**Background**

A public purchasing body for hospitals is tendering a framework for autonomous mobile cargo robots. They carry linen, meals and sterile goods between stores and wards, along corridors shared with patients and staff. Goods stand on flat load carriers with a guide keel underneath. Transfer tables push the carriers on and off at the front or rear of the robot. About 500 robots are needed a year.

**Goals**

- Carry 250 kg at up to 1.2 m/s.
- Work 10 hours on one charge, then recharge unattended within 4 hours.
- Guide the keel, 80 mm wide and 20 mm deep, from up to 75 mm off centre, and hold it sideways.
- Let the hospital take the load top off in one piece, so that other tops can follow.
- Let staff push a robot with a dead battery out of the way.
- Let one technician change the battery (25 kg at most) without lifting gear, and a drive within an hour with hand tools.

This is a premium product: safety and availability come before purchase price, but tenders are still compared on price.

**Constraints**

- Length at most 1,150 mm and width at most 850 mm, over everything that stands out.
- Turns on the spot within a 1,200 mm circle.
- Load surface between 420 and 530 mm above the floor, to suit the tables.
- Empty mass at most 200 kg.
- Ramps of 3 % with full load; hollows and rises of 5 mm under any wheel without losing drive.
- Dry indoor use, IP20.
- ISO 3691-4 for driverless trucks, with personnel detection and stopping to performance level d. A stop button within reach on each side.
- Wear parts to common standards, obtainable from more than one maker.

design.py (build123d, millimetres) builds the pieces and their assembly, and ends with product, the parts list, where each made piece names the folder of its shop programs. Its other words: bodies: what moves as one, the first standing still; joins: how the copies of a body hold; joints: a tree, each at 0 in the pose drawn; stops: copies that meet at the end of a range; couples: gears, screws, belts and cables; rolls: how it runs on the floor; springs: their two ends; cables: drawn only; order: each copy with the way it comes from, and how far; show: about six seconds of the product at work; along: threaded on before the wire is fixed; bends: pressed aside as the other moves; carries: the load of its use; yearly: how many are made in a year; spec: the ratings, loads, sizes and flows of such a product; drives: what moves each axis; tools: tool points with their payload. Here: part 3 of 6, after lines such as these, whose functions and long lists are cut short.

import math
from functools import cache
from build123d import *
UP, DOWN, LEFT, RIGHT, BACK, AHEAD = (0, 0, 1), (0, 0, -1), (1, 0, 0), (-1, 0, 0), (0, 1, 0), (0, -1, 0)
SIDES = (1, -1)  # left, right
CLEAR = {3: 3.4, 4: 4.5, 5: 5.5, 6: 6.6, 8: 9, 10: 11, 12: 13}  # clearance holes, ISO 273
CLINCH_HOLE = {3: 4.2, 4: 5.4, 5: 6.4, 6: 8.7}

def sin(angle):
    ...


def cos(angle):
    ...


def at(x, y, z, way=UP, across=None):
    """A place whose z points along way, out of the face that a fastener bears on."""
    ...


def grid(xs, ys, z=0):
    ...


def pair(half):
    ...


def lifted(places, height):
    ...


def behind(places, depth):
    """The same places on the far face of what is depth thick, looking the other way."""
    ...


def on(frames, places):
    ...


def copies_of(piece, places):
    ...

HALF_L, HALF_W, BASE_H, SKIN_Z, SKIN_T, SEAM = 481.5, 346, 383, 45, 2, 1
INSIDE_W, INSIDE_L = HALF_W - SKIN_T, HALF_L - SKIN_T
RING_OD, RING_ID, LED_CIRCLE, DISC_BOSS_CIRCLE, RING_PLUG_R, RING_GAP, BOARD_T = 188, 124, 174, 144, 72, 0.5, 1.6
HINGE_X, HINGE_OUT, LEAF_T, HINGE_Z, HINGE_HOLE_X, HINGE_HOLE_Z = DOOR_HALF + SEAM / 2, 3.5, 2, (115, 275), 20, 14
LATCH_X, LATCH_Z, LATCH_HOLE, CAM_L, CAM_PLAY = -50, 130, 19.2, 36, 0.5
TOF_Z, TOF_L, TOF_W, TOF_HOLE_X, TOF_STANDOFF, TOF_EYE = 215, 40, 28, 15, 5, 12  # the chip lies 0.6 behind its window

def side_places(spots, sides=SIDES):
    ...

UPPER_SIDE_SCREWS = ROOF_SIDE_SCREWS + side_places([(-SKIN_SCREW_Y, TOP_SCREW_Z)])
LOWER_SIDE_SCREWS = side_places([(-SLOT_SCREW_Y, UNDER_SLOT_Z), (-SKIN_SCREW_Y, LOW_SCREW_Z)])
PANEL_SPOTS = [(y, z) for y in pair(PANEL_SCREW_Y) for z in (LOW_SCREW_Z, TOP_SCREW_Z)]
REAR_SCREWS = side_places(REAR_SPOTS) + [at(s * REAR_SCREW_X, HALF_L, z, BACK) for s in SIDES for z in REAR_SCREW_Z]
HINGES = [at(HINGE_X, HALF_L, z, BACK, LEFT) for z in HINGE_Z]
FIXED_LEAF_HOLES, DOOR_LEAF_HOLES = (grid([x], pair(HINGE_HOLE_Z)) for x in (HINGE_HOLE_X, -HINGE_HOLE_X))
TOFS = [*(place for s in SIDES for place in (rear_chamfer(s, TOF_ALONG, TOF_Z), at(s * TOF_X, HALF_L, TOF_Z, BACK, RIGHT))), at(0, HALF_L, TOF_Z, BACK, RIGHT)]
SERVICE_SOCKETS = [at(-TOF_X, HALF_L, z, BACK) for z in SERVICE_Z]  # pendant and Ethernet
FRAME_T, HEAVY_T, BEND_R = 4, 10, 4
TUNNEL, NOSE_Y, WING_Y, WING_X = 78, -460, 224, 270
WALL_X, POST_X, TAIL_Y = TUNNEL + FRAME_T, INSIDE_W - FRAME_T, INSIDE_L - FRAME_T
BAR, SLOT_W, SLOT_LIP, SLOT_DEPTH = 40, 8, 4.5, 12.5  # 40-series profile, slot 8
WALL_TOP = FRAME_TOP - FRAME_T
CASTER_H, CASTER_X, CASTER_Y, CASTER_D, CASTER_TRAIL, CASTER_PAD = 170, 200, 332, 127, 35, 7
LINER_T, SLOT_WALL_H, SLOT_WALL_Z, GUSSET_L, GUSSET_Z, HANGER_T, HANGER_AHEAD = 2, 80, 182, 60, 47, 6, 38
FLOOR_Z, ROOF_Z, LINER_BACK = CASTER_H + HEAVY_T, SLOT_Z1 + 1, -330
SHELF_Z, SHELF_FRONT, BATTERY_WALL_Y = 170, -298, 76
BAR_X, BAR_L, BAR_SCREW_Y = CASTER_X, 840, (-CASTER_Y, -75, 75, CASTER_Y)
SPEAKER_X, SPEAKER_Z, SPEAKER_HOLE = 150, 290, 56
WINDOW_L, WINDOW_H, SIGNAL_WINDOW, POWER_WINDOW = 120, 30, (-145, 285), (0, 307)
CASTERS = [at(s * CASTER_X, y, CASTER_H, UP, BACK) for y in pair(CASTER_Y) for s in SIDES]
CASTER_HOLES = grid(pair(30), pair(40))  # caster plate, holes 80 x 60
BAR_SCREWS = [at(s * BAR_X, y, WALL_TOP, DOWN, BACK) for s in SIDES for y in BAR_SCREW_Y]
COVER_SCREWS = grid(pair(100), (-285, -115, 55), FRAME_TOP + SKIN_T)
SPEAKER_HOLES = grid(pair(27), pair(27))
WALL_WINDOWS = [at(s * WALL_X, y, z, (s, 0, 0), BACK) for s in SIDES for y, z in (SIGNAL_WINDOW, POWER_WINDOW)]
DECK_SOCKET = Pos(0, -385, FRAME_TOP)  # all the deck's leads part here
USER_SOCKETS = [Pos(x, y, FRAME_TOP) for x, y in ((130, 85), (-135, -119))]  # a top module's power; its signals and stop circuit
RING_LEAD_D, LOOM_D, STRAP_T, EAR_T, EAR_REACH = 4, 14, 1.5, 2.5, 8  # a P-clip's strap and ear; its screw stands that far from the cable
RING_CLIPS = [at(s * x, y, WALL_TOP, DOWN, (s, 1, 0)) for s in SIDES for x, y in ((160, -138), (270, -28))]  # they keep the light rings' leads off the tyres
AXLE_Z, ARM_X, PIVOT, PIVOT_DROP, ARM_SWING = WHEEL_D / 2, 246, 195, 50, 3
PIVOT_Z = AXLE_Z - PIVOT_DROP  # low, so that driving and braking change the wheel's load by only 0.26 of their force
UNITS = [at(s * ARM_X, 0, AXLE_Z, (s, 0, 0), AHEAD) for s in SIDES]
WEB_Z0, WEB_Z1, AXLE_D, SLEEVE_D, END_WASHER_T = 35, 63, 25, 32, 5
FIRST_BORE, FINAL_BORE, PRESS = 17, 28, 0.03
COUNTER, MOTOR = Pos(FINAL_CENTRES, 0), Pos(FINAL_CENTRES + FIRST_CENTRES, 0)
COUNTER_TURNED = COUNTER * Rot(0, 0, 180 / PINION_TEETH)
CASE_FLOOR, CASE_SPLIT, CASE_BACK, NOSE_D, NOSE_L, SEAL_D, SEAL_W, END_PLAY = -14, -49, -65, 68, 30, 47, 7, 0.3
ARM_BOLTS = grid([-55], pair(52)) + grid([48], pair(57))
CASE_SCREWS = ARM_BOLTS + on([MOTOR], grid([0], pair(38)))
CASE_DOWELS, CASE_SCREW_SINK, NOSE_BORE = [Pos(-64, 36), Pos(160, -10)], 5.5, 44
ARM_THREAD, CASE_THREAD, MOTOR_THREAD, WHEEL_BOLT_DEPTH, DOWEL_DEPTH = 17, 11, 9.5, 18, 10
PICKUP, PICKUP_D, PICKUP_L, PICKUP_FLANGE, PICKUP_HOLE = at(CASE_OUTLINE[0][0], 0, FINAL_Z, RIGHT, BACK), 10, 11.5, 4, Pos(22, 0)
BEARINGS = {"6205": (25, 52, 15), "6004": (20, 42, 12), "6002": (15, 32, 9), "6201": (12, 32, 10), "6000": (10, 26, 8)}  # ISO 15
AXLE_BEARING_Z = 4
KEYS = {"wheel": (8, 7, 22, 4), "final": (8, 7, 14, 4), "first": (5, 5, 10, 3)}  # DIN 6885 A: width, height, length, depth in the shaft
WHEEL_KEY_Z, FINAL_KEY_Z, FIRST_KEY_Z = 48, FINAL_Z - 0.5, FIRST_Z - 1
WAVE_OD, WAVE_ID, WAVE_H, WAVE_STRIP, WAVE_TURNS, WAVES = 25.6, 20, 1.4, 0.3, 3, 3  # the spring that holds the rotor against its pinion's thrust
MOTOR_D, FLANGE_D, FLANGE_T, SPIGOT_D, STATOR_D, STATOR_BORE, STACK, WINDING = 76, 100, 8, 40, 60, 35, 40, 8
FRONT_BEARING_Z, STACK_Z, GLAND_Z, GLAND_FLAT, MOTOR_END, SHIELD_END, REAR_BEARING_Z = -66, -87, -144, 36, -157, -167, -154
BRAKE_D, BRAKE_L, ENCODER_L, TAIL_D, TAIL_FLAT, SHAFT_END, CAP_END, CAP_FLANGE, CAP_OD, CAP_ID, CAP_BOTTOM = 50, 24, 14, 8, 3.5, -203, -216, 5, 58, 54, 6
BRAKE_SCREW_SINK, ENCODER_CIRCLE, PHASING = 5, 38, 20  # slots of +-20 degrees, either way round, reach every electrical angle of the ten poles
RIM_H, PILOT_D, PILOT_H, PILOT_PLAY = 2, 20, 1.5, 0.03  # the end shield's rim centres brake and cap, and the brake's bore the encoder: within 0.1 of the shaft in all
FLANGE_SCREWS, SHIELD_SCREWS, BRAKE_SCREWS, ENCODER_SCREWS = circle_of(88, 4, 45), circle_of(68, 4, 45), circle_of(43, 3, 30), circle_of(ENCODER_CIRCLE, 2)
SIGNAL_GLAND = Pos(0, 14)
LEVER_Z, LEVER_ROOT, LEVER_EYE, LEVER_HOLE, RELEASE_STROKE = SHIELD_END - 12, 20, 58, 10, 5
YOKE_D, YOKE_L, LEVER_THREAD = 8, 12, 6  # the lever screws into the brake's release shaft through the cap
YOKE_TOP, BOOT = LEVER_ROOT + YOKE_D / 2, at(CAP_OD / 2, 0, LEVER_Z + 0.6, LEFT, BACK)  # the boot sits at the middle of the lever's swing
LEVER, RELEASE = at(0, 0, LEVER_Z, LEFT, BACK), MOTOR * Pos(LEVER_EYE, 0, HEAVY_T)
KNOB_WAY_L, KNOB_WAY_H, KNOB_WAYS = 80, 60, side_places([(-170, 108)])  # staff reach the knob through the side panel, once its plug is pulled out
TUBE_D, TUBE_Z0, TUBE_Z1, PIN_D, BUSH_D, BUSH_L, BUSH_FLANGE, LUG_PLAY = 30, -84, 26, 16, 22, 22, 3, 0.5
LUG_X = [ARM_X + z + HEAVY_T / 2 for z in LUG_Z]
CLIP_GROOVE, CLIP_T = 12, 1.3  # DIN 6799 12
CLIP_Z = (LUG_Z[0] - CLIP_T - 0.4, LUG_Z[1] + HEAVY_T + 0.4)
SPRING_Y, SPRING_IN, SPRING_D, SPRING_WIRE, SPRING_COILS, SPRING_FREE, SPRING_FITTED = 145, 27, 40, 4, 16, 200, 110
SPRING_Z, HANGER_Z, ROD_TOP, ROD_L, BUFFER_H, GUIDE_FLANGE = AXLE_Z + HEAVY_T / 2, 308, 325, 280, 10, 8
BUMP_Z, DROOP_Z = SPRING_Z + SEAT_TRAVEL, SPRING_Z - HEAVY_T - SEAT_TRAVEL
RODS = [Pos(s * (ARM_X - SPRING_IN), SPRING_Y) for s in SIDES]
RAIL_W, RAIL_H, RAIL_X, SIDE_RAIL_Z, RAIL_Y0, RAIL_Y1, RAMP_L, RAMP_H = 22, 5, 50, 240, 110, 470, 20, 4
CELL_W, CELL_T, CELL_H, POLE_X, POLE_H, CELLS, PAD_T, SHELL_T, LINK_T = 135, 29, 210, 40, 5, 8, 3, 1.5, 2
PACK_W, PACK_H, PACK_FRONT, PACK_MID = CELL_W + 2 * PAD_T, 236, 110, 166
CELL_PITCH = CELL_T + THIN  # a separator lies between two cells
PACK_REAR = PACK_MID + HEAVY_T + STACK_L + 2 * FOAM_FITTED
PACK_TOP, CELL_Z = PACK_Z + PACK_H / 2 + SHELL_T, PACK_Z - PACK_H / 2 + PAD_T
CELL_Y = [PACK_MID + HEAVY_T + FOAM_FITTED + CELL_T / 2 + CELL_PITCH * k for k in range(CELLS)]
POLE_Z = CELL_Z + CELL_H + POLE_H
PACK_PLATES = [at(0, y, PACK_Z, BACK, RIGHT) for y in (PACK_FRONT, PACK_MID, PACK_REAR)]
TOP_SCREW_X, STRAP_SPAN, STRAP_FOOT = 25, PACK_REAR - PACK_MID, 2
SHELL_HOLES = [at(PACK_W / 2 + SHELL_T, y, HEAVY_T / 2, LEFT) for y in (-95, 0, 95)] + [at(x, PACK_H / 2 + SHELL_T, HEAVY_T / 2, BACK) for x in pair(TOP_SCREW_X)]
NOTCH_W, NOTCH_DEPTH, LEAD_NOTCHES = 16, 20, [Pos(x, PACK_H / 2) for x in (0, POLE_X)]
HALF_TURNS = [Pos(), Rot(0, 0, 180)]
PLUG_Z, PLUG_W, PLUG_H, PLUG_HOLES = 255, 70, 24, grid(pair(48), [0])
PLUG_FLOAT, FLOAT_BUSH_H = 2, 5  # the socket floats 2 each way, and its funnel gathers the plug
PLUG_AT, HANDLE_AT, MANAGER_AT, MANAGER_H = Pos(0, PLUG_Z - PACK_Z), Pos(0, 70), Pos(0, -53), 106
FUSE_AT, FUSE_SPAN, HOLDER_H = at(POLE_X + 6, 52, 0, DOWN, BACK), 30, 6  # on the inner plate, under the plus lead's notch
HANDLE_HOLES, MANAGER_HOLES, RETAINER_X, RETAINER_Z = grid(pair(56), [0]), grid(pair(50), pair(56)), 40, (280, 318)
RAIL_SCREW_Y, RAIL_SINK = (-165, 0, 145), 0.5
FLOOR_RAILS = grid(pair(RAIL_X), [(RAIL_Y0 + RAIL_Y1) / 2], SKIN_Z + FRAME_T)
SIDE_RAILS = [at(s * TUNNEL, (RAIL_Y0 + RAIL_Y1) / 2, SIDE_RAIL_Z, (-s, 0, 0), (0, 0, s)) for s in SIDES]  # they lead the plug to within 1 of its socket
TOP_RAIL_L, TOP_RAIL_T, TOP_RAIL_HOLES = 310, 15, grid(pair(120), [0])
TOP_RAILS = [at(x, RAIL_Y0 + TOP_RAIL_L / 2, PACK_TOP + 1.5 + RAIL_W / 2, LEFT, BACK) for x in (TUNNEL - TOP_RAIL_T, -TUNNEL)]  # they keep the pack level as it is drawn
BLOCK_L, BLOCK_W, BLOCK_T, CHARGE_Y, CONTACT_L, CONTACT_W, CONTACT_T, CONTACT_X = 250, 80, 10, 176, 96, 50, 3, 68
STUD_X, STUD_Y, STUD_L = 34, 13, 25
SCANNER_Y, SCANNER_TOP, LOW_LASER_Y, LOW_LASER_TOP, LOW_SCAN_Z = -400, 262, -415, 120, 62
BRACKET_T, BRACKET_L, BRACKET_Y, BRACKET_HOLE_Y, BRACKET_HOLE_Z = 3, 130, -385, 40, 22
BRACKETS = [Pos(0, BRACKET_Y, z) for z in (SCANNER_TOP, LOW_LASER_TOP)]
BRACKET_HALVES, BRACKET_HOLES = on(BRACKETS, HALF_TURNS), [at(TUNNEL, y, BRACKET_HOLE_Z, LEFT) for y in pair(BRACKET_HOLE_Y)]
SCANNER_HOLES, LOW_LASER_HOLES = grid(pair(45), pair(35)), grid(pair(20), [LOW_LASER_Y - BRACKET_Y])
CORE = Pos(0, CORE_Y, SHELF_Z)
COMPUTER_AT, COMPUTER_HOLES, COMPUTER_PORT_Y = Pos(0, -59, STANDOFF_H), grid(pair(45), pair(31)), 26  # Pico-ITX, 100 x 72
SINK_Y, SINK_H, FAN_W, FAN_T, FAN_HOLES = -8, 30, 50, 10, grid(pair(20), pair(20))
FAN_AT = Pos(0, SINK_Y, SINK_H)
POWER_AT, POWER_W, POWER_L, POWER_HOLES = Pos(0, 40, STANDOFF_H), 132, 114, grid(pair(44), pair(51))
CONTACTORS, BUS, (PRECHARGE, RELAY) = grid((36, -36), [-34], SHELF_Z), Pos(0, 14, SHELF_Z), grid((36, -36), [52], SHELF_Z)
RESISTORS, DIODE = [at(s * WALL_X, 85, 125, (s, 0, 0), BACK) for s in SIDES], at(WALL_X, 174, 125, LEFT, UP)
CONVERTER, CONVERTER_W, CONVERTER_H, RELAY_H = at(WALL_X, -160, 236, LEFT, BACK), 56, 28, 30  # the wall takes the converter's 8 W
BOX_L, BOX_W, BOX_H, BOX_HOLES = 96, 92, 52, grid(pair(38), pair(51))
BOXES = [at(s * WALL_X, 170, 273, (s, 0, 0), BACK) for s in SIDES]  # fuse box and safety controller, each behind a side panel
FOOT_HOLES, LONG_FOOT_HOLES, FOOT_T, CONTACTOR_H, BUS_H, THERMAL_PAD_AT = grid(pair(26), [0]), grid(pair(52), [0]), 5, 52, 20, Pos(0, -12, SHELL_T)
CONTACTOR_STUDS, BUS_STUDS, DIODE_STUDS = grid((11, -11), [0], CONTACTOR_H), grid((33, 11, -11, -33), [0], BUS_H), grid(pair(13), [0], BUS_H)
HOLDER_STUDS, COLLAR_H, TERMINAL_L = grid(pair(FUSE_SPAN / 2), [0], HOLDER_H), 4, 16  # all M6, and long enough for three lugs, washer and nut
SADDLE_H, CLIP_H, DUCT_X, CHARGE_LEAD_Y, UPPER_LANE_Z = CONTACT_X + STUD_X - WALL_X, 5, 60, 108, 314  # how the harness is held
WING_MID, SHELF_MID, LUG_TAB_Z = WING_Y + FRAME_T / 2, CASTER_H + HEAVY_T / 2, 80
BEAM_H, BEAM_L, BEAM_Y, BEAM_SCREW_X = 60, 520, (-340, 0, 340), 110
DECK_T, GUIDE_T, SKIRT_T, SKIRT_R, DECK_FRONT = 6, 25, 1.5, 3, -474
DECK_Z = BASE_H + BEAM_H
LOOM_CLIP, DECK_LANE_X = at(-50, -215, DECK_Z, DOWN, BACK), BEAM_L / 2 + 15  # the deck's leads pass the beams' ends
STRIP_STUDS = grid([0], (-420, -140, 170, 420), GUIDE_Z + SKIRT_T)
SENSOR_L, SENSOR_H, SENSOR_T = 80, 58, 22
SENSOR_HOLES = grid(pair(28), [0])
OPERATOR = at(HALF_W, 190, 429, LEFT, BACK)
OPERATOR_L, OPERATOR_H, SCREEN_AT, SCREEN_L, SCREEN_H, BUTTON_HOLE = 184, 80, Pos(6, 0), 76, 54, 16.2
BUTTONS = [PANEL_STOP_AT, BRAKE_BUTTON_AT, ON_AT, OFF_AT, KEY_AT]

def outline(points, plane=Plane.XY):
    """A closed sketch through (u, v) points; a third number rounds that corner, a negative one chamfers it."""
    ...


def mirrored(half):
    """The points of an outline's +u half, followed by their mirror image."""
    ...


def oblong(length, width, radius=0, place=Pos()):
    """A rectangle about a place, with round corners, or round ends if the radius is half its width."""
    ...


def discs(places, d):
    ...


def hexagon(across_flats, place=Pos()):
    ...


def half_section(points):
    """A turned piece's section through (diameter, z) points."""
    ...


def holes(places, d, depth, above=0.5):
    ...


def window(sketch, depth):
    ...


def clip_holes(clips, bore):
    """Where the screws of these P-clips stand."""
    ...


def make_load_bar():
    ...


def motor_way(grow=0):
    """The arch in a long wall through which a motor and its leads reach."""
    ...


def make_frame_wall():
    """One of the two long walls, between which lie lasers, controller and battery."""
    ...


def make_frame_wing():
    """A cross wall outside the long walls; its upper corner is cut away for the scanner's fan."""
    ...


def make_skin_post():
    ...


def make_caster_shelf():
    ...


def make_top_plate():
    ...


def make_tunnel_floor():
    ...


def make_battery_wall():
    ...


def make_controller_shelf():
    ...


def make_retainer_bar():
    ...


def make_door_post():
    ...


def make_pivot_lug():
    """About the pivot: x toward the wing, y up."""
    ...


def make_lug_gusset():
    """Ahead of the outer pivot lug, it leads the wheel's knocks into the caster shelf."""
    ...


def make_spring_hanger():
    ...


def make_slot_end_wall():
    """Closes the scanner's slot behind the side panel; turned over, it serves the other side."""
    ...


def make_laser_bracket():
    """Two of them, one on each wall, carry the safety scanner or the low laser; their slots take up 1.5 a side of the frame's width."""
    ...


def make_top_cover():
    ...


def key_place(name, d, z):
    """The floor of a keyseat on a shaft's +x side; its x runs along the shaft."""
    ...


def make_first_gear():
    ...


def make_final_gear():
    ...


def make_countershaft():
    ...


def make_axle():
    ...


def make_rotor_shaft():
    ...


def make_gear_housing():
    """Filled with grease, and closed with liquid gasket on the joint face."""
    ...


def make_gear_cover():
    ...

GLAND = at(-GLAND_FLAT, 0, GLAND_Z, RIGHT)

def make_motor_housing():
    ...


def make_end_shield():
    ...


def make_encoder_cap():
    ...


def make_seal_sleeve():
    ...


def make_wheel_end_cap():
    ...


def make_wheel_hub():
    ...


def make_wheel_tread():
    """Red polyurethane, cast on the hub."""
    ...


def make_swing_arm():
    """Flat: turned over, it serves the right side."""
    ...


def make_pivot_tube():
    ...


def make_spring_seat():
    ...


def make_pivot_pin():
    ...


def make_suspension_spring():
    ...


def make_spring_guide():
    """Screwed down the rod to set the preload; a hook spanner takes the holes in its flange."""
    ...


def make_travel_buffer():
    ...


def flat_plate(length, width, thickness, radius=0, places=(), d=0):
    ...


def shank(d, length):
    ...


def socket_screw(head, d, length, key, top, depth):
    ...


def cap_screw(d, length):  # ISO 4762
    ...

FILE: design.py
@cache
def button_screw(d, length):  # ISO 7380
    head, key = {3: (5.7, 2), 4: (7.6, 2.5), 5: (9.5, 3), 6: (10.5, 4), 8: (14, 5)}[d]
    high = 0.55 * d
    return socket_screw([(0, high), (0.5 * head, high), (0.86 * head, 0.45 * high), (head, 0.15 * high), (head, 0), (d, 0)], d, length, key, high, 0.6 * high)


@cache
def flange_screw():  # ISO 7380-2, M4 x 8
    return socket_screw([(0, 2.2), (3.8, 2.2), (7.2, 0.9), (9.4, 0.9, -0.3), (9.4, 0), (4, 0)], 4, 8, 2.5, 2.2, 1.3)


@cache
def sunk_screw(d, length):  # ISO 10642
    return socket_screw([(0, 0), (2.24 * d, 0), (d, -0.62 * d)], d, length, {4: 2.5, 6: 4}[d], 0, 0.37 * d)


@cache
def plastics_screw():  # 3 x 10
    with BuildPart() as screw:
        revolve(half_section([(0, 2.4), (3.6, 2.4), (5.5, 1.4), (5.5, 0), (3, 0), *shank(3, 10)]), Axis.Z)
        for size in ((3, 0.6), (0.6, 3)):
            extrude(oblong(*size, 0, Pos(0, 0, 2.4)), -1.2, mode=Mode.SUBTRACT)
    return screw.part


@cache
def nut(d, across, high, collar=0):
    with BuildPart() as part:
        extrude(hexagon(across), high)
        if collar:
            extrude(discs([Pos(0, 0, high)], 0.9 * across), collar)
        holes([Pos(0, 0, high + collar)], d, high + collar + 1)
    return part.part


@cache
def turned(*points):
    with BuildPart() as part:
        revolve(half_section(points), Axis.Z)
    return part.part


def clinch_nut(d):
    body, high = {4: (7.9, 2), 5: (8.7, 2), 6: (11, 4)}[d]
    return turned((d, -0.9), (CLINCH_HOLE[d], -0.9), (CLINCH_HOLE[d], 0), (body, 0), (body, high), (d, high))


def rod(d, z0, z1):
    return turned((0, z0), (d, z0), (d, z1, -0.5), (0, z1))


def tube(outside, bore, z0, z1):
    return turned((bore, z0), (outside, z0), (outside, z1), (bore, z1))


def inner_ring(name):
    bore, outside, width = BEARINGS[name]
    return tube(bore + 0.32 * (outside - bore), bore, 0, width)


def outer_ring(name):
    bore, outside, width = BEARINGS[name]
    inside = bore + 0.32 * (outside - bore) + 0.6
    return turned((inside, 0), (outside, 0, -0.3), (outside, width, -0.3), (inside, width))


def parallel_key(name):
    width, height, length, _ = KEYS[name]
    return flat_plate(length, width, height, width / 2)


def e_clip():
    with BuildPart() as clip:
        extrude(discs([Pos()], 23), CLIP_T)
        holes([Pos(0, 0, CLIP_T)], CLIP_GROOVE, 2)
        window(outline([(0, -5.2), (12, -5.2), (12, 5.2), (0, 5.2)]), 2)
    return clip.part


def gland(thread, across, high, cable):
    with BuildPart() as part:
        revolve(half_section([(cable, -8), (thread, -8), (thread, 5.5), (1.12 * across, 5.5), (1.12 * across, high, -2.5), (cable, high)]), Axis.Z)
        extrude(hexagon(across), 3.5)
        holes([Pos(0, 0, 4)], cable, 5)
    return part.part


def grommet(length, width, sheet):
    """A rubber edge grommet whose groove takes the sheet below z = 0."""
    with BuildPart() as part:
        extrude(oblong(length, width, width / 2), -sheet) if length > width else extrude(discs([Pos()], width), -sheet)
        for z in (0, -sheet - 1.5):
            extrude(oblong(length + 5, width + 5, width / 2 + 2.5, Pos(0, 0, z)) if length > width else discs([Pos(0, 0, z)], width + 5), 1.5)
        window(oblong(length - 4, width - 4, width / 2 - 2) if length > width else discs([Pos()], width - 4), sheet + 2)
    return part.part


def notch_grommet():
    """Split; it lines a notch of the pack's inner plate all round, under the shell too."""
    with BuildPart() as part:
        extrude(oblong(NOTCH_W, 2 * NOTCH_DEPTH, 5), HEAVY_T)
        for z in (-1.5, HEAVY_T):
            extrude(oblong(NOTCH_W + 4, 2 * NOTCH_DEPTH + 3, 7, Pos(0, 0, z)), 1.5)
        split(bisect_by=Plane.XZ)
        window(oblong(NOTCH_W - 4, NOTCH_DEPTH - 4, 3, Pos(0, -NOTCH_DEPTH / 2)), HEAVY_T + 2)
    return part.part


def release_plug():
    """A rubber plug that closes the way to a release knob; it is pulled out by its tab."""
    with BuildPart() as plug:
        extrude(oblong(KNOB_WAY_L, KNOB_WAY_H, KNOB_WAY_H / 2), -SKIN_T)
        for z in (0, -SKIN_T - 1.5):
            extrude(oblong(KNOB_WAY_L + 5, KNOB_WAY_H + 5, KNOB_WAY_H / 2 + 2.5, Pos(0, 0, z)), 1.5)
        extrude(oblong(30, 4, 2, Pos(0, 0, 1.5)), 10)
    return plug.part


def edge_trim():
    """A rubber channel round the arch of a long wall."""
    with BuildPart() as trim:
        extrude(outline(motor_way(), Plane.YZ), FRAME_T / 2, both=True)
        for x in pair(FRAME_T / 2 + 0.75):
            extrude(outline(motor_way(4), Plane.YZ.offset(x)), 0.75, both=True)
        window(outline(motor_way(-2), Plane.YZ), FRAME_T)
    return trim.part


def cable_holder(bore, high):
    """An adhesive base with an eye that snaps open; the cable runs along its x."""
    eye = at(0, 0, high, LEFT)
    with BuildPart() as holder:
        extrude(oblong(19, 19, 2), 2)
        extrude(oblong(6, 4), high)
        extrude(discs([eye], bore + 3), 3, both=True)
        window(discs([eye], bore), 4)
    return holder.part


def p_clip(bore):
    """A cushioned clip that is screwed down by its ear; the cable runs along its x."""
    eye, reach = at(0, 0, bore / 2 + STRAP_T, LEFT), bore / 2 + EAR_REACH
    with BuildPart() as clip:
        extrude(oblong(10, reach + 8, 2, Pos(0, reach / 2 + 2)), EAR_T)
        extrude(discs([eye], bore + 2 * STRAP_T - 0.2), 4, both=True)
        window(discs([eye], bore), 6)
        holes([Pos(0, reach, EAR_T)], CLEAR[4], EAR_T + 1)
    return clip.part


def slot_nut(d):
    with BuildPart() as part:
        extrude(outline(mirrored([(3.8, -1.5), (3.8, -SLOT_LIP), (8, -SLOT_LIP), (8, -7.5), (5, -11)]), Plane.YZ), 11, both=True)
        holes([Pos()], d, 12)
    return part.part


# ---- Bought units, outside only
CASTER_AXLE = at(CASTER_TRAIL, 0, CASTER_D / 2 - CASTER_H, BACK, LEFT)


def caster_mount():
    with BuildPart() as mount:
        extrude(oblong(85, 104, 8), -CASTER_PAD)
        extrude(discs([Pos()], 66), -15)
        holes(CASTER_HOLES, CLEAR[8], CASTER_PAD + 1)
    return mount.part


def caster_fork():
    axle = CASTER_AXLE.position
    with BuildPart() as fork:
        revolve(half_section([(0, -15.3), (72, -15.3, 2), (72, -28, 3), (0, -28)]), Axis.Z)
        leg = [(-26, -25), (26, -25), (axle.X + 18, axle.Z + 10, 30), (axle.X + 12, axle.Z - 16, 10), (axle.X - 14, axle.Z - 16, 10), (-26, -45, 20)]
        for y in (-24.5, 20.5):
            extrude(outline(leg, Plane.XZ.offset(y)), 4)
        extrude(discs([CASTER_AXLE], 12), 24, both=True)
        for place in (CASTER_AXLE * Pos(0, 0, 24.5), CASTER_AXLE * Pos(0, 0, -30.5)):
            extrude(hexagon(18, place), 6)
    return fork.part


def caster_wheel():
    half = [(12.1, 20), (30, 20), (36, 16), (44, 16), (50, 8), (92, 8), (98, 16), (CASTER_D, 16, 8)]
    return turned(*half, *((p[0], -p[1], *p[2:]) for p in reversed(half)))


def motor_stator():
    z0, z1 = STACK_Z - STACK, STACK_Z
    return turned((STATOR_BORE, z0), (38, z0), (38, z0 - WINDING, 3), (56, z0 - WINDING, 3), (56, z0), (STATOR_D, z0), (STATOR_D, z1),
                  (56, z1), (56, z1 + WINDING, 3), (38, z1 + WINDING, 3), (38, z1), (STATOR_BORE, z1))


def motor_rotor():
    hub = FRONT_BEARING_Z - BEARINGS["6201"][2]
    return turned((12, STACK_Z - STACK), (STATOR_BORE - 1, STACK_Z - STACK), (STATOR_BORE - 1, STACK_Z), (17, STACK_Z), (17, hub), (12, hub))


def brake_body():
    with BuildPart() as body:
        revolve(half_section([(15, 0), (BRAKE_D, 0), (BRAKE_D, -BRAKE_L, -0.5), (PILOT_D, -BRAKE_L), (PILOT_D, PILOT_H + 0.5 - BRAKE_L), (15, PILOT_H + 0.5 - BRAKE_L),
                              (15, -7.2), (37, -7.2), (37, -2.8), (15, -2.8)]), Axis.Z)
        holes(BRAKE_SCREWS, CLEAR[3], BRAKE_L + 1)
        holes(behind(BRAKE_SCREWS, BRAKE_L), 6, BRAKE_SCREW_SINK)
        holes(lifted([Pos(0, 0, -SHIELD_END) * LEVER], BRAKE_D / 2), 7, BRAKE_D / 2 - LEVER_ROOT)
        with Locations(at(LEVER_ROOT, 0, LEVER_Z - SHIELD_END, BACK)):
            Cylinder(YOKE_D / 2 + 0.03, YOKE_L + 0.2, mode=Mode.SUBTRACT)
        holes(behind(ENCODER_SCREWS, BRAKE_L), 3, 7)
    return body.part


def brake_yoke():
    with BuildPart() as yoke:
        with Locations(at(0, 0, LEVER_ROOT, LEFT)):
            Cylinder(YOKE_D / 2, YOKE_L)
        holes([Pos(0, 0, YOKE_TOP)], 4, YOKE_D + 1)
    return yoke.part


def brake_lever():
    tip, end = YOKE_TOP - LEVER_THREAD, LEVER_EYE + 4
    return turned((0, tip), (4, tip), (4, YOKE_TOP), (5, YOKE_TOP), (5, end, -0.5), (0, end))


def release_body():
    top = 14 + RELEASE_STROKE
    return turned((2.5, -HEAVY_T), (12, -HEAVY_T), (12, 0), (16, 0), (16, 26), (5.1, 26), (5.1, top), (8.1, top), (8.1, 10), (2.5, 10))


def release_knob():
    return turned((0, 10), (8, 10), (8, 14), (5, 14), (5, 26), (14, 26), (14, 34), (25, 38), (25, 44, 2), (0, 44))

def on_tail(*points):
    """A hub whose bore has the flat of the rotor shaft's tail."""
    with BuildPart() as hub:
        revolve(half_section(points), Axis.Z)
        with BuildSketch() as bore:
            Circle(TAIL_D / 2)
            add(oblong(4, 10, 0, Pos(TAIL_FLAT + 2.02, 0)), mode=Mode.SUBTRACT)
        window(bore.sketch, 30)
    return hub.part


def brake_disc():
    return on_tail((0, -1), (13, -1), (13, -3), (35, -3), (35, -7), (13, -7), (13, -11), (0, -11))


def encoder_body():
    """With the motor's windings holding the rotor, it is turned on its pilot until the tracks switch in step, and then tightened."""
    with BuildLine() as ear:
        CenterArc((0, 0), ENCODER_CIRCLE / 2, -PHASING, 2 * PHASING)
    with BuildSketch() as ears:
        with Locations(HALF_TURNS):
            SlotArc(ear.wire(), 9)
            SlotArc(ear.wire(), CLEAR[3], mode=Mode.SUBTRACT)
    with BuildPart() as body:
        extrude(ears.sketch, 2, dir=DOWN)
        revolve(half_section([(0, PILOT_H), (PILOT_D - PILOT_PLAY, PILOT_H, -0.3), (PILOT_D - PILOT_PLAY, 0), (30, 0), (30, -ENCODER_L, -1), (0, -ENCODER_L)]), Axis.Z)
        revolve(half_section([(0, PILOT_H), (14, PILOT_H), (14, -4), (26, -4), (26, -7), (14, -7), (14, -ENCODER_L + 1), (0, -ENCODER_L + 1)]), Axis.Z, mode=Mode.SUBTRACT)
    return body.part


def code_disc():
    return on_tail((0, -1), (12, -1), (12, -5), (25, -5), (25, -6), (12, -6), (12, -11), (0, -11))


def speed_sensor():
    with BuildPart() as sensor:
        revolve(half_section([(0, -PICKUP_L), (PICKUP_D - 0.05, -PICKUP_L, -0.5), (PICKUP_D - 0.05, 0), (14, 0), (14, 16, 1), (0, 16)]), Axis.Z)
        extrude(oblong(PICKUP_HOLE.position.X + 16, 16, 8, Pos(PICKUP_HOLE.position / 2)), PICKUP_FLANGE)
        holes(lifted([PICKUP_HOLE], PICKUP_FLANGE), CLEAR[4], PICKUP_FLANGE + 1)
    return sensor.part


def shaft_seal():  # DIN 3760, 32 x 47 x 7
    return turned((SLEEVE_D, 2), (SLEEVE_D + 3, 0), (38, 0), (38, 4.5), (43, 4.5), (43, 0), (SEAL_D, 0), (SEAL_D, SEAL_W), (SLEEVE_D + 3, SEAL_W), (SLEEVE_D, 3))


def wave_washer():  # at its fitted height; the turns nest in each other
    nest = WAVE_TURNS * WAVE_STRIP
    with BuildPart() as washer:
        with BuildLine() as rims:
            for d in (WAVE_ID, WAVE_OD):
                Spline([(d / 2 * cos(a), d / 2 * sin(a), (WAVE_H - nest) * sin(WAVES * a / 2) ** 2) for a in range(0, 360, 10)], periodic=True)
        add(Solid.extrude(Face.make_surface_from_curves(*rims.edges()), (0, 0, nest)))
    return washer.part


def pivot_bush():
    return turned((PIN_D, -BUSH_L), (BUSH_D, -BUSH_L, -0.5), (BUSH_D, 0), (28, 0), (28, BUSH_FLANGE), (PIN_D, BUSH_FLANGE, -0.5))


def battery_cell():
    with BuildPart() as cell:
        extrude(oblong(CELL_W, CELL_T, 2), CELL_H)
        extrude(discs(grid(pair(POLE_X), [0], CELL_H), 16), POLE_H)
        holes(grid(pair(POLE_X), [0], CELL_H + POLE_H), 6, 10)
    return cell.part


def pack_fuse():  # MIDI, holes 30
    with BuildPart() as fuse:
        extrude(oblong(FUSE_SPAN + 12, 12, 3), LINK_T)
        extrude(oblong(13, 12, 1, Pos(0, 0, -3)), 8)
        holes(grid(pair(FUSE_SPAN / 2), [0], LINK_T), CLEAR[6], 3)
    return fuse.part


def cable_lug():
    with BuildPart() as lug:
        extrude(oblong(20, 12, 3, Pos(4, 0)), LINK_T)
        holes([Pos(0, 0, LINK_T)], CLEAR[6], 3)
    return lug.part


def battery_manager():
    with BuildPart() as unit:
        extrude(oblong(112, MANAGER_H + 18, 4), 3)
        extrude(oblong(88, MANAGER_H, 3), 20)
        holes(lifted(MANAGER_HOLES, 3), CLEAR[4], 4)
    return unit.part


def pack_connector(socket):
    """The two halves of the blind-mating battery connector, each with its flange on z = 0."""
    reach = PACK_FRONT - BATTERY_WALL_Y - FRAME_T
    with BuildPart() as half:
        extrude(oblong(112, PLUG_H + 10, 4), 3)
        extrude(oblong(PLUG_W, PLUG_H, 5), -14)
        if socket:
            extrude(oblong(PLUG_W + 4, PLUG_H + 4, 5), reach - 8)
            extrude(oblong(PLUG_W - 3.6, PLUG_H - 3.6, 4, Pos(0, 0, 2)), reach, mode=Mode.SUBTRACT)
            chamfer(half.faces().sort_by(Axis.Z)[-1].inner_wires()[0].edges(), 2.5)
        else:
            extrude(oblong(PLUG_W - 4, PLUG_H - 4, 4), reach - 6)
            chamfer(half.edges().group_by(Axis.Z)[-1], 2)
        holes(lifted(PLUG_HOLES, 3), 6 + 2 * PLUG_FLOAT if socket else CLEAR[4], 4)
    return half.part


def deck_socket():
    with BuildPart() as socket:
        extrude(oblong(112, PLUG_H + 10, 4), 3)
        extrude(oblong(PLUG_W, PLUG_H, 5), 14, both=True)
        holes(lifted(PLUG_HOLES, 3), CLEAR[4], 4)
    return socket.part


def deck_plug():
    """A hood that latches over the socket; the leads leave at its two ends."""
    with BuildPart() as plug:
        extrude(oblong(PLUG_W + 4, PLUG_H + 4, 7, Pos(0, 0, 3)), 32)
        fillet(plug.edges().group_by(Axis.Z)[-1], 3)
        extrude(oblong(PLUG_W + 0.2, PLUG_H + 0.2, 5), 14, mode=Mode.SUBTRACT)
    return plug.part


def float_bush():
    return turned((4.2, 0), (6, 0), (6, 3.2), (15, 3.2), (15, FLOAT_BUSH_H), (4.2, FLOAT_BUSH_H))


def pack_buffer():
    reach = PACK_FRONT - BATTERY_WALL_Y - FRAME_T
    return turned((0, -20), (8, -20, -0.6), (8, 0), (30, 0), (30, reach, 2), (0, reach))


def strap_handle():
    """It lies flat until it is lifted. Its caps stand 9 high, and meet the tunnel's floor if the pack is offered upside down."""
    end = STRAP_SPAN / 2
    with BuildPart() as handle:
        extrude(oblong(25, STRAP_SPAN, 0, Pos(0, 0, STRAP_FOOT)), 5)
        for turn in HALF_TURNS:
            extrude(oblong(2 * TOP_SCREW_X + 12, 20, 3, turn * Pos(0, end - 5.5)), STRAP_FOOT)
            extrude(oblong(36, 20, 3, turn * Pos(0, end - 5.5)), 9, taper=8)
        holes(grid(pair(TOP_SCREW_X), pair(end), STRAP_FOOT), CLEAR[4], 3)
    return handle.part


def bow_handle():
    with BuildPart() as handle:
        extrude(outline(mirrored([(64, 0), (64, 5), (48, 5), (48, 34, 14)]), Plane.XZ), 8, both=True)
        window(outline(mirrored([(38, -1), (38, 24, 6)]), Plane.XZ), 9)
        holes(lifted(HANDLE_HOLES, 5), CLEAR[6], 6)
    return handle.part


@cache
def terminal_stud():
    """Its hexagon head is moulded into its unit; the lugs lie on its collar."""
    with BuildPart() as stud:
        revolve(half_section([(0, -2), (6, -2), (6, 0), (11, 0), (11, COLLAR_H), (6, COLLAR_H), (6, COLLAR_H + TERMINAL_L, -0.5), (0, COLLAR_H + TERMINAL_L)]), Axis.Z)
        extrude(hexagon(10, Pos(0, 0, -2)), -3)
    return stud.part


def footed(body, high, studs=(), screws=FOOT_HOLES):
    """A contactor, relay, resistor, converter, diode module, fuse holder or bus bar: a foot with two holes, and a body with room for its terminal studs, if any."""
    with BuildPart() as part:
        extrude(oblong(2 * screws[1].position.X + 12, 26, 5), FOOT_T)
        extrude(body, high)
        for place in studs:
            add(place * terminal_stud(), mode=Mode.SUBTRACT)
        holes(lifted(screws, FOOT_T), CLEAR[4], FOOT_T + 1)
    return part.part


def wall_box():
    """The fuse box or the safety controller: a base on four feet, and a case with a clip-on cover."""
    with BuildPart() as box:
        extrude(discs(BOX_HOLES, 12), 3)
        extrude(oblong(BOX_L, BOX_W + 24, 6, Pos(0, 0, 3)), FOOT_T - 3)
        extrude(oblong(BOX_L, BOX_W, 2, Pos(0, 0, 3)), BOX_H - 3)
        extrude(oblong(BOX_L - 3, BOX_W - 3, 2, Pos(0, 0, BOX_H)), 4, taper=10)
        holes(lifted(BOX_HOLES, FOOT_T), CLEAR[4], FOOT_T + 1)
    return box.part


def panel_socket():
    """With its dust cap or bridging plug on."""
    return turned((0, -20), (13, -20), (13, -14), (16, -14), (16, 0), (20, 0), (20, 3), (15, 3), (15, 5), (17, 5), (17, 14, 1.5), (0, 14))


def scanner_body():
    with BuildPart() as body:
        extrude(outline(mirrored([(66.5, -67, 50), (66.5, 73, 8)])), ROOF_Z + LINER_T + 1 - SCANNER_TOP)
        holes(SCANNER_HOLES, 5, 9)
    return body.part


def scanner_window():
    top = ROOF_Z + LINER_T + 1
    return turned((0, top), (84, top), (96, FLOOR_Z - 2), (100, FLOOR_Z - 2), (100, FLOOR_Z - 22, 8), (0, FLOOR_Z - 22))


def low_laser():
    with BuildPart() as laser:
        extrude(oblong(60, 60, 6, Pos(0, LOW_LASER_Y - BRACKET_Y)), -44)
        extrude(discs([Pos(0, LOW_LASER_Y - BRACKET_Y, -44)], 52), LOW_SCAN_Z - LOW_LASER_TOP + 32, taper=6)
        holes(LOW_LASER_HOLES, 5, 9)
    return laser.part


def computer():
    with BuildPart() as unit:
        extrude(oblong(100, 72, 3), BOARD_T)
        extrude(oblong(80, 16, 1, Pos(0, COMPUTER_PORT_Y)), 16)
        extrude(oblong(74, 48, 0, Pos(0, SINK_Y)), 8)
        for x in range(-36, 37, 8):
            extrude(oblong(2, 48, 0, Pos(x, SINK_Y)), SINK_H)
        extrude(discs(on([FAN_AT], FAN_HOLES), 6.5), 8 - SINK_H)
        holes(on([FAN_AT], FAN_HOLES), 3, 9)
        holes(lifted(COMPUTER_HOLES, BOARD_T), 3.2, 2)
    return unit.part


def fan():
    with BuildPart() as unit:
        extrude(oblong(FAN_W, FAN_W, 4), FAN_T)
        holes([Pos(0, 0, FAN_T)], FAN_W - 2, FAN_T + 1)
        extrude(discs([Pos()], 24), FAN_T - 1)
        for turn in (0, 90):
            extrude(oblong(FAN_W - 1, 2, 0, Rot(0, 0, turn)), 2)
        holes(lifted(FAN_HOLES, FAN_T), CLEAR[3], FAN_T + 1)
    return unit.part


def speaker():
    with BuildPart() as unit:
        extrude(oblong(66, 66, 6), 2)
        revolve(half_section([(0, 2), (58, 2), (34, 14), (40, 14), (40, 24), (0, 24)]), Axis.Z)
        revolve(half_section([(0, 0), (54, 0), (18, 9), (0, 6)]), Axis.Z, mode=Mode.SUBTRACT)
        holes(lifted(SPEAKER_HOLES, 2), CLEAR[4], 3)
    return unit.part


def stop_collar():
    return turned((0, -14), (22, -14), (22, 0), (52, 0), (52, 4), (44, 12), (0, 12))


def mushroom(d, foot, high):
    return turned((0, foot), (0.55 * d, foot), (0.55 * d, high - 13), (d, high - 12), (d, high - 3, 3), (0.4 * d, high), (0, high))


def contact_block():
    with BuildPart() as block:
        extrude(discs([Pos()], 30), -12)
        extrude(oblong(30, 30, 2, Pos(0, 0, -12)), -32)
        holes([Pos()], 22, 12)
    return block.part


def panel_button(head, high):
    return turned((0, -30), (13, -30), (13, -14), (16, -14), (16, 0), (head, 0), (head, 2), (head - 4, 3), (head - 6, 3), (head - 6, high, 0.8), (0, high))


def key_switch():
    with BuildPart() as switch:
        add(panel_button(20, 6))
        extrude(oblong(1.5, 9, 0, Pos(0, 0, 6)), -3, mode=Mode.SUBTRACT)
    return switch.part


def display():
    with BuildPart() as unit:
        extrude(oblong(SCREEN_L + 8, SCREEN_H + 8, 3), 2)
        extrude(oblong(SCREEN_L, SCREEN_H, 2), -22)
    return unit.part


def side_sensor():
    with BuildPart() as unit:
        extrude(oblong(SENSOR_L, SENSOR_H, 5), SENSOR_T)
        fillet(unit.edges().group_by(Axis.Z)[-1], 3)
        extrude(oblong(36, 38, 4, Pos(0, 0, SENSOR_T)), -2, mode=Mode.SUBTRACT)
        holes(behind(SENSOR_HOLES, 0), 4, 9)
    return unit.part


def stub_antenna():
    return turned((0, -12), (12, -12), (12, 0), (20, 0), (20, 5), (12, 8), (12, 20), (20, 24), (20, 38, 6), (0, 38))


def hinge_leaf(side):
    """The leaf on the skin (1) or on the door (-1); the stop lies inside the knuckle."""
    with BuildPart() as leaf:
        extrude(oblong(22, 44, 3, Pos(side * 18.5, 0)), LEAF_T)
        for y, length in ((-16.1, 11.8), (16.1, 11.8)) if side > 0 else ((0, 20),):
            extrude(discs([at(0, y, HINGE_OUT, BACK)], 2 * HINGE_OUT - 0.4), length / 2, both=True)
            extrude(oblong(10, length, 0, Pos(side * 5, y)), LEAF_T)
        if side > 0:
            extrude(discs([at(0, 0, HINGE_OUT, BACK)], 2.8), 12, both=True)
        else:
            window(discs([at(0, 0, HINGE_OUT, BACK)], 2.9), 11)
        holes(lifted(FIXED_LEAF_HOLES if side > 0 else DOOR_LEAF_HOLES, LEAF_T), CLEAR[4], LEAF_T + 1)
    return leaf.part


def latch_body():
    return turned((10.1, -9), (19, -9), (19, 0), (26, 0), (26, 2), (22, 4), (10.1, 4))


def latch_plug():
    with BuildPart() as plug:
        revolve(half_section([(0, -9.2), (10, -9.2), (10, 4.1), (14, 4.1), (14, 5.5), (0, 5.5)]), Axis.Z)
        extrude(outline(mirrored([(6, 5), (6, 7), (16, 11, 2), (16, 24, 4)]), Plane.XZ), 2.5, both=True)  # the wing, by which the door is also pulled open
    return plug.part


def latch_cam():
    grip = -SKIN_T - FRAME_T - CAM_PLAY
    with BuildPart() as cam:
        extrude(outline([(-9, -9.2), (20, -9.2), (24, grip), (CAM_L, grip), (CAM_L, grip - 3), (25, grip - 3), (21, -12.2), (-9, -12.2)], Plane.XZ), 8, both=True)
    return cam.part


# ---- Places of fasteners and small parts
def unit(*places, z=0):
    """These places in both drive units."""
    return on(UNITS, lifted(places or [Pos()], z))


def inward(places, z):
    """Places on a face at z that looks inboard, in both drive units."""
    return on(UNITS, behind(places, -z))


MOTORS, PIVOTS = unit(MOTOR), [frame * Pos(PIVOT, s * PIVOT_DROP) for s, frame in zip(SIDES, UNITS)]
ENCODER_Z = SHIELD_END - BRAKE_L
SKIN_SCREWS = side_places(PANEL_SPOTS) + UPPER_SIDE_SCREWS + LOWER_SIDE_SCREWS + REAR_SCREWS
HINGE_SCREWS = on(HINGES, lifted(FIXED_LEAF_HOLES + DOOR_LEAF_HOLES, LEAF_T))
LASER_WALL_SCREWS = on(BRACKET_HALVES, lifted(BRACKET_HOLES, FRAME_T))
CORE_BOARD_HOLES = on([CORE * COMPUTER_AT], COMPUTER_HOLES) + on([CORE * POWER_AT], POWER_HOLES)
SHELL_SCREWS = on(PACK_PLATES, on(HALF_TURNS[1:], SHELL_HOLES)) + on(PACK_PLATES[:1], SHELL_HOLES) + on(PACK_PLATES[1:], SHELL_HOLES[:3])
STRAP, STRAP_SCREWS = Pos(0, (PACK_MID + PACK_REAR + HEAVY_T) / 2, PACK_TOP), on(PACK_PLATES[1:], lifted(SHELL_HOLES[3:], STRAP_FOOT))
PLUG = PACK_PLATES[0] * PLUG_AT * Rot(180, 0, 0)
MANAGER = PACK_PLATES[1] * MANAGER_AT * Rot(180, 0, 0)
HANDLE = PACK_PLATES[2] * HANDLE_AT * Pos(0, 0, HEAVY_T)
RETAINER = at(0, PACK_REAR + HEAVY_T, sum(RETAINER_Z) / 2, BACK, LEFT)
RETAINER_SCREWS = [at(x, PACK_REAR + HEAVY_T + FRAME_T, z, BACK) for x in pair(RETAINER_X) for z in RETAINER_Z]
CELL_MIDDLE = sum(CELL_Y) / CELLS
LINKS = [Pos(POLE_X * (-1) ** k, CELL_Y[k] + CELL_PITCH / 2, POLE_Z) for k in range(CELLS - 1)]
LUGS = [Pos(-POLE_X, CELL_Y[0], POLE_Z) * Rot(0, 0, -90), Pos(-POLE_X, CELL_Y[-1], POLE_Z)]
FUSE_HOLDER = PACK_PLATES[1] * FUSE_AT
FUSE_LUGS = on([FUSE_HOLDER], on(HALF_TURNS, lifted(HOLDER_STUDS[1:], COLLAR_H + LINK_T)))
TOF_BOARDS = lifted(TOFS, -TOF_STANDOFF - BOARD_T)
STRIP_NUTS = behind(STRIP_STUDS, SKIRT_T + DECK_T)
BUTTON_PLACES = on([OPERATOR], lifted(BUTTONS, SKIN_T))
GUIDE_TOP = SPRING_Z + SPRING_FITTED + GUIDE_FLANGE
M12_NUT_H, M12_THIN_NUT_H, M12_WASHER_T, M12_LOCK_NUT_H, M6_NUT_H, WAVE_WASHER_T = 10.8, 6, 2.5, 14.4, 5.2, 0.5
POLES = grid(pair(POLE_X), CELL_Y, POLE_Z + LINK_T)
RAIL_SCREWS = on(FLOOR_RAILS + SIDE_RAILS, grid([0], RAIL_SCREW_Y, RAIL_H - RAIL_SINK))
TOP_RAIL_SCREWS = on(TOP_RAILS[:1], behind(TOP_RAIL_HOLES, 0)) + on(TOP_RAILS[1:], lifted(TOP_RAIL_HOLES, TOP_RAIL_T))
FOOT_SCREWS = lifted(on([*CONTACTORS, PRECHARGE, RELAY], FOOT_HOLES) + on([BUS], LONG_FOOT_HOLES) + on([*RESISTORS, DIODE], FOOT_HOLES) + on(BOXES, BOX_HOLES)
                     + on([CONVERTER], LONG_FOOT_HOLES), FOOT_T)
TERMINALS = lifted(on(CONTACTORS, CONTACTOR_STUDS) + on([BUS], BUS_STUDS), COLLAR_H)
# The lugs on each of these studs, from the lowest up: lead, its mm2, and the way that the lug points
STACKS = [[("supply", 10, 0)], [("link out", 10, -90), ("precharge in", 1.5, 90)], [("link in", 10, -90)], [("left plus", 6, -90), ("right plus", 6, 180), ("precharge out", 1.5, 90)],
          [("left minus", 6, 90)], [("converter minus", 1.5, -90), ("user minus", 1.5, 90)], [("battery minus", 10, 90)], [("right minus", 6, -90), ("charge minus", 6, 90)]]
STUD_LUGS = {lead: (size, stud * Pos(0, 0, k * LINK_T) * Rot(0, 0, turn)) for stud, stack in zip(TERMINALS, STACKS) for k, (lead, size, turn) in enumerate(stack)}
MAIN_LUGS, DRIVE_LUGS, SMALL_LUGS = ([place for size, place in STUD_LUGS.values() if size == section] for section in (10, 6, 1.5))
DIODE_LUGS = on([DIODE], on(HALF_TURNS, lifted(DIODE_STUDS[1:], COLLAR_H)))
TERMINAL_WASHERS = [stud * Pos(0, 0, len(stack) * LINK_T) for stud, stack in zip(TERMINALS, STACKS)] + lifted(DIODE_LUGS + FUSE_LUGS, LINK_T)
CHARGE_LUGS = [at(s * (CONTACT_X + STUD_X), CHARGE_Y - STUD_Y, SKIN_Z + M6_NUT_H, UP, BACK) for s in SIDES]
UPRIGHT_LEAD, LYING_LEAD = Pos(11, 0, LINK_T), Pos(10, 0, LINK_T + 3.5)  # where a cable leaves an angled and a straight lug
CHARGE_LEADS = on(CHARGE_LUGS, [UPRIGHT_LEAD])
WALL_SADDLES = [at(-WALL_X, CHARGE_LEADS[1].position.Y, 125, RIGHT, UP), at(-WALL_X, CHARGE_LEAD_Y, 255, RIGHT, UP), at(WALL_X, CHARGE_LEAD_Y, 195, LEFT, UP)]
DECK_SADDLES = [at(s * DECK_LANE_X, BEAM_Y[1], DECK_Z, DOWN, BACK) for s in SIDES]
ROOF_CLIPS, DOOR_CLIP = [at(DUCT_X, y, WALL_TOP, DOWN, BACK) for y in (110, 250, 395)], at(50, INSIDE_L, 232, AHEAD, UP)

if __name__ == "__main__":
    assembly = Compound(children=[
        *copies_of(make_frame_wall(), grid((0, -TUNNEL - WALL_X), [0])),  # Frame wall
        *copies_of(make_frame_wing(), [Pos(0, y, 0) * turn for y in pair(WING_MID) for turn in HALF_TURNS]),  # Frame wing
        *copies_of(make_skin_post(), [Pos(x, 0, 0) * turn for turn in reversed(HALF_TURNS) for x in reversed(pair(POST_X + FRAME_T / 2))]),  # Skin post
        *copies_of(make_caster_shelf(), [Pos(0, 0, SHELF_MID) * turn for turn in (Rot(180, 0, 0), Rot(0, 0, 180), Rot(0, 0, 0), Rot(0, 180, 0))]),  # Caster shelf
        *copies_of(make_door_post(), [Pos(0, TAIL_Y + FRAME_T / 2, 0) * turn for turn in HALF_TURNS]),  # Door post
        *copies_of(make_pivot_lug(), [at(s * x, -PIVOT, PIVOT_Z, RIGHT, AHEAD) for s in SIDES for x in LUG_X]),  # Pivot lug
        *copies_of(make_lug_gusset(), grid([s * LUG_X[1] for s in SIDES], [0])),  # Lug gusset
        *copies_of(make_spring_hanger(), RODS),  # Spring hanger
        *copies_of(make_slot_end_wall(), [Pos(0, 0, SLOT_WALL_Z) * turn for turn in (Pos(), Rot(0, 180, 0))]),  # Slot end wall
        make_top_plate(),  # Top plate-1
        make_tunnel_floor(),  # Tunnel floor-1
        make_battery_wall(),  # Battery wall-1
        make_controller_shelf(),  # Controller shelf-1
        make_retainer_bar(),  # Retainer bar-1
        *copies_of(make_load_bar(), [at(s * BAR_X, 0, BASE_H - BAR / 2, BACK, LEFT) for s in SIDES]),  # Load bar
        *copies_of(slot_nut(8), lifted(BAR_SCREWS, -FRAME_T) + [at(s * BAR_X, y, BASE_H, UP, BACK) for s in SIDES for y in BEAM_Y]),  # Bar slot nut
        *copies_of(button_screw(8, 16), BAR_SCREWS),  # Bar screw, thread lock
        make_top_cover(),  # Top cover-1
        *copies_of(flange_screw(), COVER_SCREWS),  # Top cover screw
        *copies_of(grommet(WINDOW_L, WINDOW_H, FRAME_T), WALL_WINDOWS),  # Wall grommet
        *copies_of(grommet(SPEAKER_HOLE, SPEAKER_HOLE, FRAME_T), [at(s * SPEAKER_X, WING_Y, SPEAKER_Z, AHEAD) for s in SIDES]),  # Wing grommet
        *copies_of(edge_trim(), grid([s * (TUNNEL + FRAME_T / 2) for s in SIDES], [0])),  # Edge trim
        *copies_of(cable_holder(12, SADDLE_H), WALL_SADDLES + DECK_SADDLES),  # Cable saddle
        *copies_of(cable_holder(5, CLIP_H), [*ROOF_CLIPS, DOOR_CLIP]),  # Cable clip
        *copies_of(p_clip(RING_LEAD_D), RING_CLIPS),  # Ring lead clip
        LOOM_CLIP * p_clip(LOOM_D),  # Loom clip-1
        *copies_of(flange_screw(), lifted(clip_holes(RING_CLIPS, RING_LEAD_D) + clip_holes([LOOM_CLIP], LOOM_D), EAR_T)),  # Clip screw
        DECK_SOCKET * deck_socket(),  # Deck socket-1
        DECK_SOCKET * deck_plug(),  # Deck plug-1
        *copies_of(button_screw(4, 8), on([DECK_SOCKET], lifted(PLUG_HOLES, 3))),  # Deck socket screw
        USER_SOCKETS[0] * panel_socket(),  # User power socket-1
        USER_SOCKETS[1] * panel_socket(),  # User signal socket-1
        SERVICE_SOCKETS[0] * panel_socket(),  # Pendant socket-1
        SERVICE_SOCKETS[1] * panel_socket(),  # Ethernet socket-1
        *copies_of(nut(16, 19, 3), behind(USER_SOCKETS, FRAME_T) + behind(SERVICE_SOCKETS, SKIN_T)),  # Socket nut

        *copies_of(caster_mount(), CASTERS),  # Caster mount
        *copies_of(caster_fork(), CASTERS),  # Caster fork
        *copies_of(caster_wheel(), on(CASTERS, [CASTER_AXLE])),  # Caster wheel
        *copies_of(cap_screw(8, 16), on(CASTERS, behind(CASTER_HOLES, CASTER_PAD))),  # Caster bolt, thread lock

        *copies_of(make_swing_arm(), [UNITS[0], *behind(UNITS[1:], -HEAVY_T)]),  # Swing arm
        *copies_of(make_pivot_tube(), PIVOTS),  # Pivot tube
        *copies_of(make_spring_seat(), unit(Pos(-SPRING_Y, 0))),  # Spring seat
        *copies_of(pivot_bush(), on(PIVOTS, [Pos(0, 0, TUBE_Z1), *behind([Pos()], -TUBE_Z0)])),  # Pivot bush
        *copies_of(make_pivot_pin(), PIVOTS),  # Pivot pin
        *copies_of(e_clip(), [at(s * (ARM_X + z), -PIVOT, PIVOT_Z, (s, 0, 0), UP) for s in SIDES for z in CLIP_Z]),  # Pivot clip
        *copies_of(rod(12, -ROD_L, 0), lifted(RODS, ROD_TOP)),  # Spring rod
        *copies_of(nut(12, 18, M12_THIN_NUT_H), on(RODS, [Pos(0, 0, z) for z in (HANGER_Z - M12_THIN_NUT_H, HANGER_Z + HANGER_T, GUIDE_TOP)])),  # Rod nut
        *copies_of(make_spring_guide(), RODS),  # Spring guide
        *copies_of(make_suspension_spring(), lifted(RODS, SPRING_Z)),  # Suspension spring
        *copies_of(make_travel_buffer(), on(RODS, [Pos(0, 0, BUMP_Z), Pos(0, 0, DROOP_Z - BUFFER_H)])),  # Travel buffer
        *copies_of(tube(24, 13, 0, M12_WASHER_T), lifted(RODS, DROOP_Z - BUFFER_H - M12_WASHER_T)),  # Droop washer

        *copies_of(nut(12, 18, M12_NUT_H, M12_LOCK_NUT_H - M12_NUT_H), behind(RODS, BUFFER_H + M12_WASHER_T - DROOP_Z)),  # Droop nut

        *copies_of(make_gear_housing(), UNITS),  # Gear housing
        *copies_of(make_gear_cover(), UNITS),  # Gear cover
        *copies_of(cap_screw(8, 25), unit(*ARM_BOLTS, z=HEAVY_T)),  # Arm bolt, thread lock
        *copies_of(cap_screw(5, 20), inward(CASE_SCREWS, CASE_BACK + CASE_SCREW_SINK)),  # Gear cover screw, thread lock
        *copies_of(rod(5, 0, 20), unit(*CASE_DOWELS, z=CASE_SPLIT + DOWEL_DEPTH - 20.6)),  # Gear cover dowel
        *copies_of(speed_sensor(), unit(PICKUP)),  # Speed sensor
        *copies_of(button_screw(4, 10), unit(PICKUP * PICKUP_HOLE * Pos(0, 0, PICKUP_FLANGE))),  # Speed sensor screw, thread lock
        *copies_of(make_axle(), UNITS),  # Axle
        *copies_of(make_final_gear(), UNITS),  # Final gear
        *copies_of(parallel_key("final"), unit(key_place("final", FINAL_BORE, FINAL_KEY_Z))),  # Final gear key
        *copies_of(inner_ring("6205"), unit(z=AXLE_BEARING_Z)),  # Wheel bearing inner ring
        *copies_of(outer_ring("6205"), unit(z=AXLE_BEARING_Z)),  # Wheel bearing outer ring
        *copies_of(inner_ring("6004"), inward([Pos()], CASE_SPLIT)),  # Axle bearing inner ring
        *copies_of(outer_ring("6004"), inward([Pos()], CASE_SPLIT)),  # Axle bearing outer ring
        *copies_of(shaft_seal(), unit(z=NOSE_L - SEAL_W)),  # Shaft seal
        *copies_of(make_seal_sleeve(), UNITS),  # Seal sleeve
        *copies_of(make_countershaft(), unit(COUNTER_TURNED)),  # Countershaft
        *copies_of(make_first_gear(), unit(COUNTER_TURNED)),  # First gear
        *copies_of(parallel_key("first"), unit(COUNTER_TURNED * key_place("first", FIRST_BORE, FIRST_KEY_Z))),  # First gear key
        *copies_of(inner_ring("6002"), unit(COUNTER * Pos(0, 0, CASE_FLOOR), *behind([COUNTER], -CASE_SPLIT))),  # Countershaft bearing inner ring
        *copies_of(outer_ring("6002"), unit(COUNTER * Pos(0, 0, CASE_FLOOR), *behind([COUNTER], -CASE_SPLIT))),  # Countershaft bearing outer ring
        *copies_of(make_wheel_hub(), UNITS),  # Wheel hub
        *copies_of(make_wheel_tread(), UNITS),  # Wheel tread
        *copies_of(parallel_key("wheel"), unit(key_place("wheel", AXLE_D, WHEEL_KEY_Z))),  # Wheel key
        *copies_of(make_wheel_end_cap(), UNITS),  # Wheel end cap
        *copies_of(button_screw(8, 20), unit(z=WEB_Z1 + END_WASHER_T)),  # Wheel bolt, thread lock

        *copies_of(make_motor_housing(), MOTORS),  # Motor housing
        *copies_of(cap_screw(5, 16), inward(on([MOTOR], FLANGE_SCREWS), CASE_BACK - FLANGE_T)),  # Motor screw, thread lock
        *copies_of(motor_stator(), MOTORS),  # Motor stator
        *copies_of(motor_rotor(), MOTORS),  # Motor rotor
        *copies_of(make_rotor_shaft(), MOTORS),  # Rotor shaft
        *copies_of(inner_ring("6201"), inward([MOTOR], FRONT_BEARING_Z)),  # Front motor bearing inner ring
        *copies_of(outer_ring("6201"), inward([MOTOR], FRONT_BEARING_Z)),  # Front motor bearing outer ring
        *copies_of(inner_ring("6000"), inward([MOTOR], REAR_BEARING_Z)),  # Rear motor bearing inner ring
        *copies_of(outer_ring("6000"), inward([MOTOR], REAR_BEARING_Z)),  # Rear motor bearing outer ring
        *copies_of(wave_washer(), inward([MOTOR], REAR_BEARING_Z - BEARINGS["6000"][2])),  # Bearing wave washer
        *copies_of(make_end_shield(), MOTORS),  # End shield
        *copies_of(brake_body(), lifted(MOTORS, SHIELD_END)),  # Brake body
        *copies_of(brake_disc(), lifted(MOTORS, SHIELD_END)),  # Brake disc
        *copies_of(cap_screw(3, 25), inward(on([MOTOR], BRAKE_SCREWS), ENCODER_Z + BRAKE_SCREW_SINK)),  # Brake screw, thread lock
        *copies_of(brake_yoke(), on(MOTORS, [LEVER])),  # Brake yoke
        *copies_of(brake_lever(), on(MOTORS, [LEVER])),  # Brake lever
        *copies_of(tube(LEVER_HOLE, 5, -2, 1), on(MOTORS, [BOOT])),  # Lever boot
        *copies_of(release_body(), unit(RELEASE)),  # Release body
        *copies_of(release_knob(), unit(RELEASE)),  # Release knob
        *copies_of(encoder_body(), lifted(MOTORS, ENCODER_Z)),  # Encoder body
        *copies_of(code_disc(), lifted(MOTORS, ENCODER_Z)),  # Encoder disc
        *copies_of(cap_screw(3, 6), inward(on([MOTOR], ENCODER_SCREWS), ENCODER_Z - 2)),  # Encoder screw
        *copies_of(make_encoder_cap(), MOTORS),  # Encoder cap
        *copies_of(cap_screw(4, 25), inward(on([MOTOR], SHIELD_SCREWS), SHIELD_END - CAP_FLANGE)),  # End shield screw, thread lock
        *copies_of(gland(16, 19, 25, 10), on(MOTORS, [GLAND])),  # Motor gland
        *copies_of(gland(12, 15, 22, 6.5), inward([MOTOR * SIGNAL_GLAND], CAP_END)),  # Encoder gland

        *copies_of(make_laser_bracket(), BRACKET_HALVES),  # Laser bracket
        *copies_of(clinch_nut(5), on(BRACKET_HALVES, behind(BRACKET_HOLES, BRACKET_T))),  # Laser bracket nut
        *copies_of(button_screw(5, 12), LASER_WALL_SCREWS),  # Laser bracket screw
        BRACKETS[0] * scanner_body(),  # Safety scanner-1
        Pos(0, SCANNER_Y) * scanner_window(),  # Scanner window-1
        BRACKETS[1] * low_laser(),  # Low laser-1
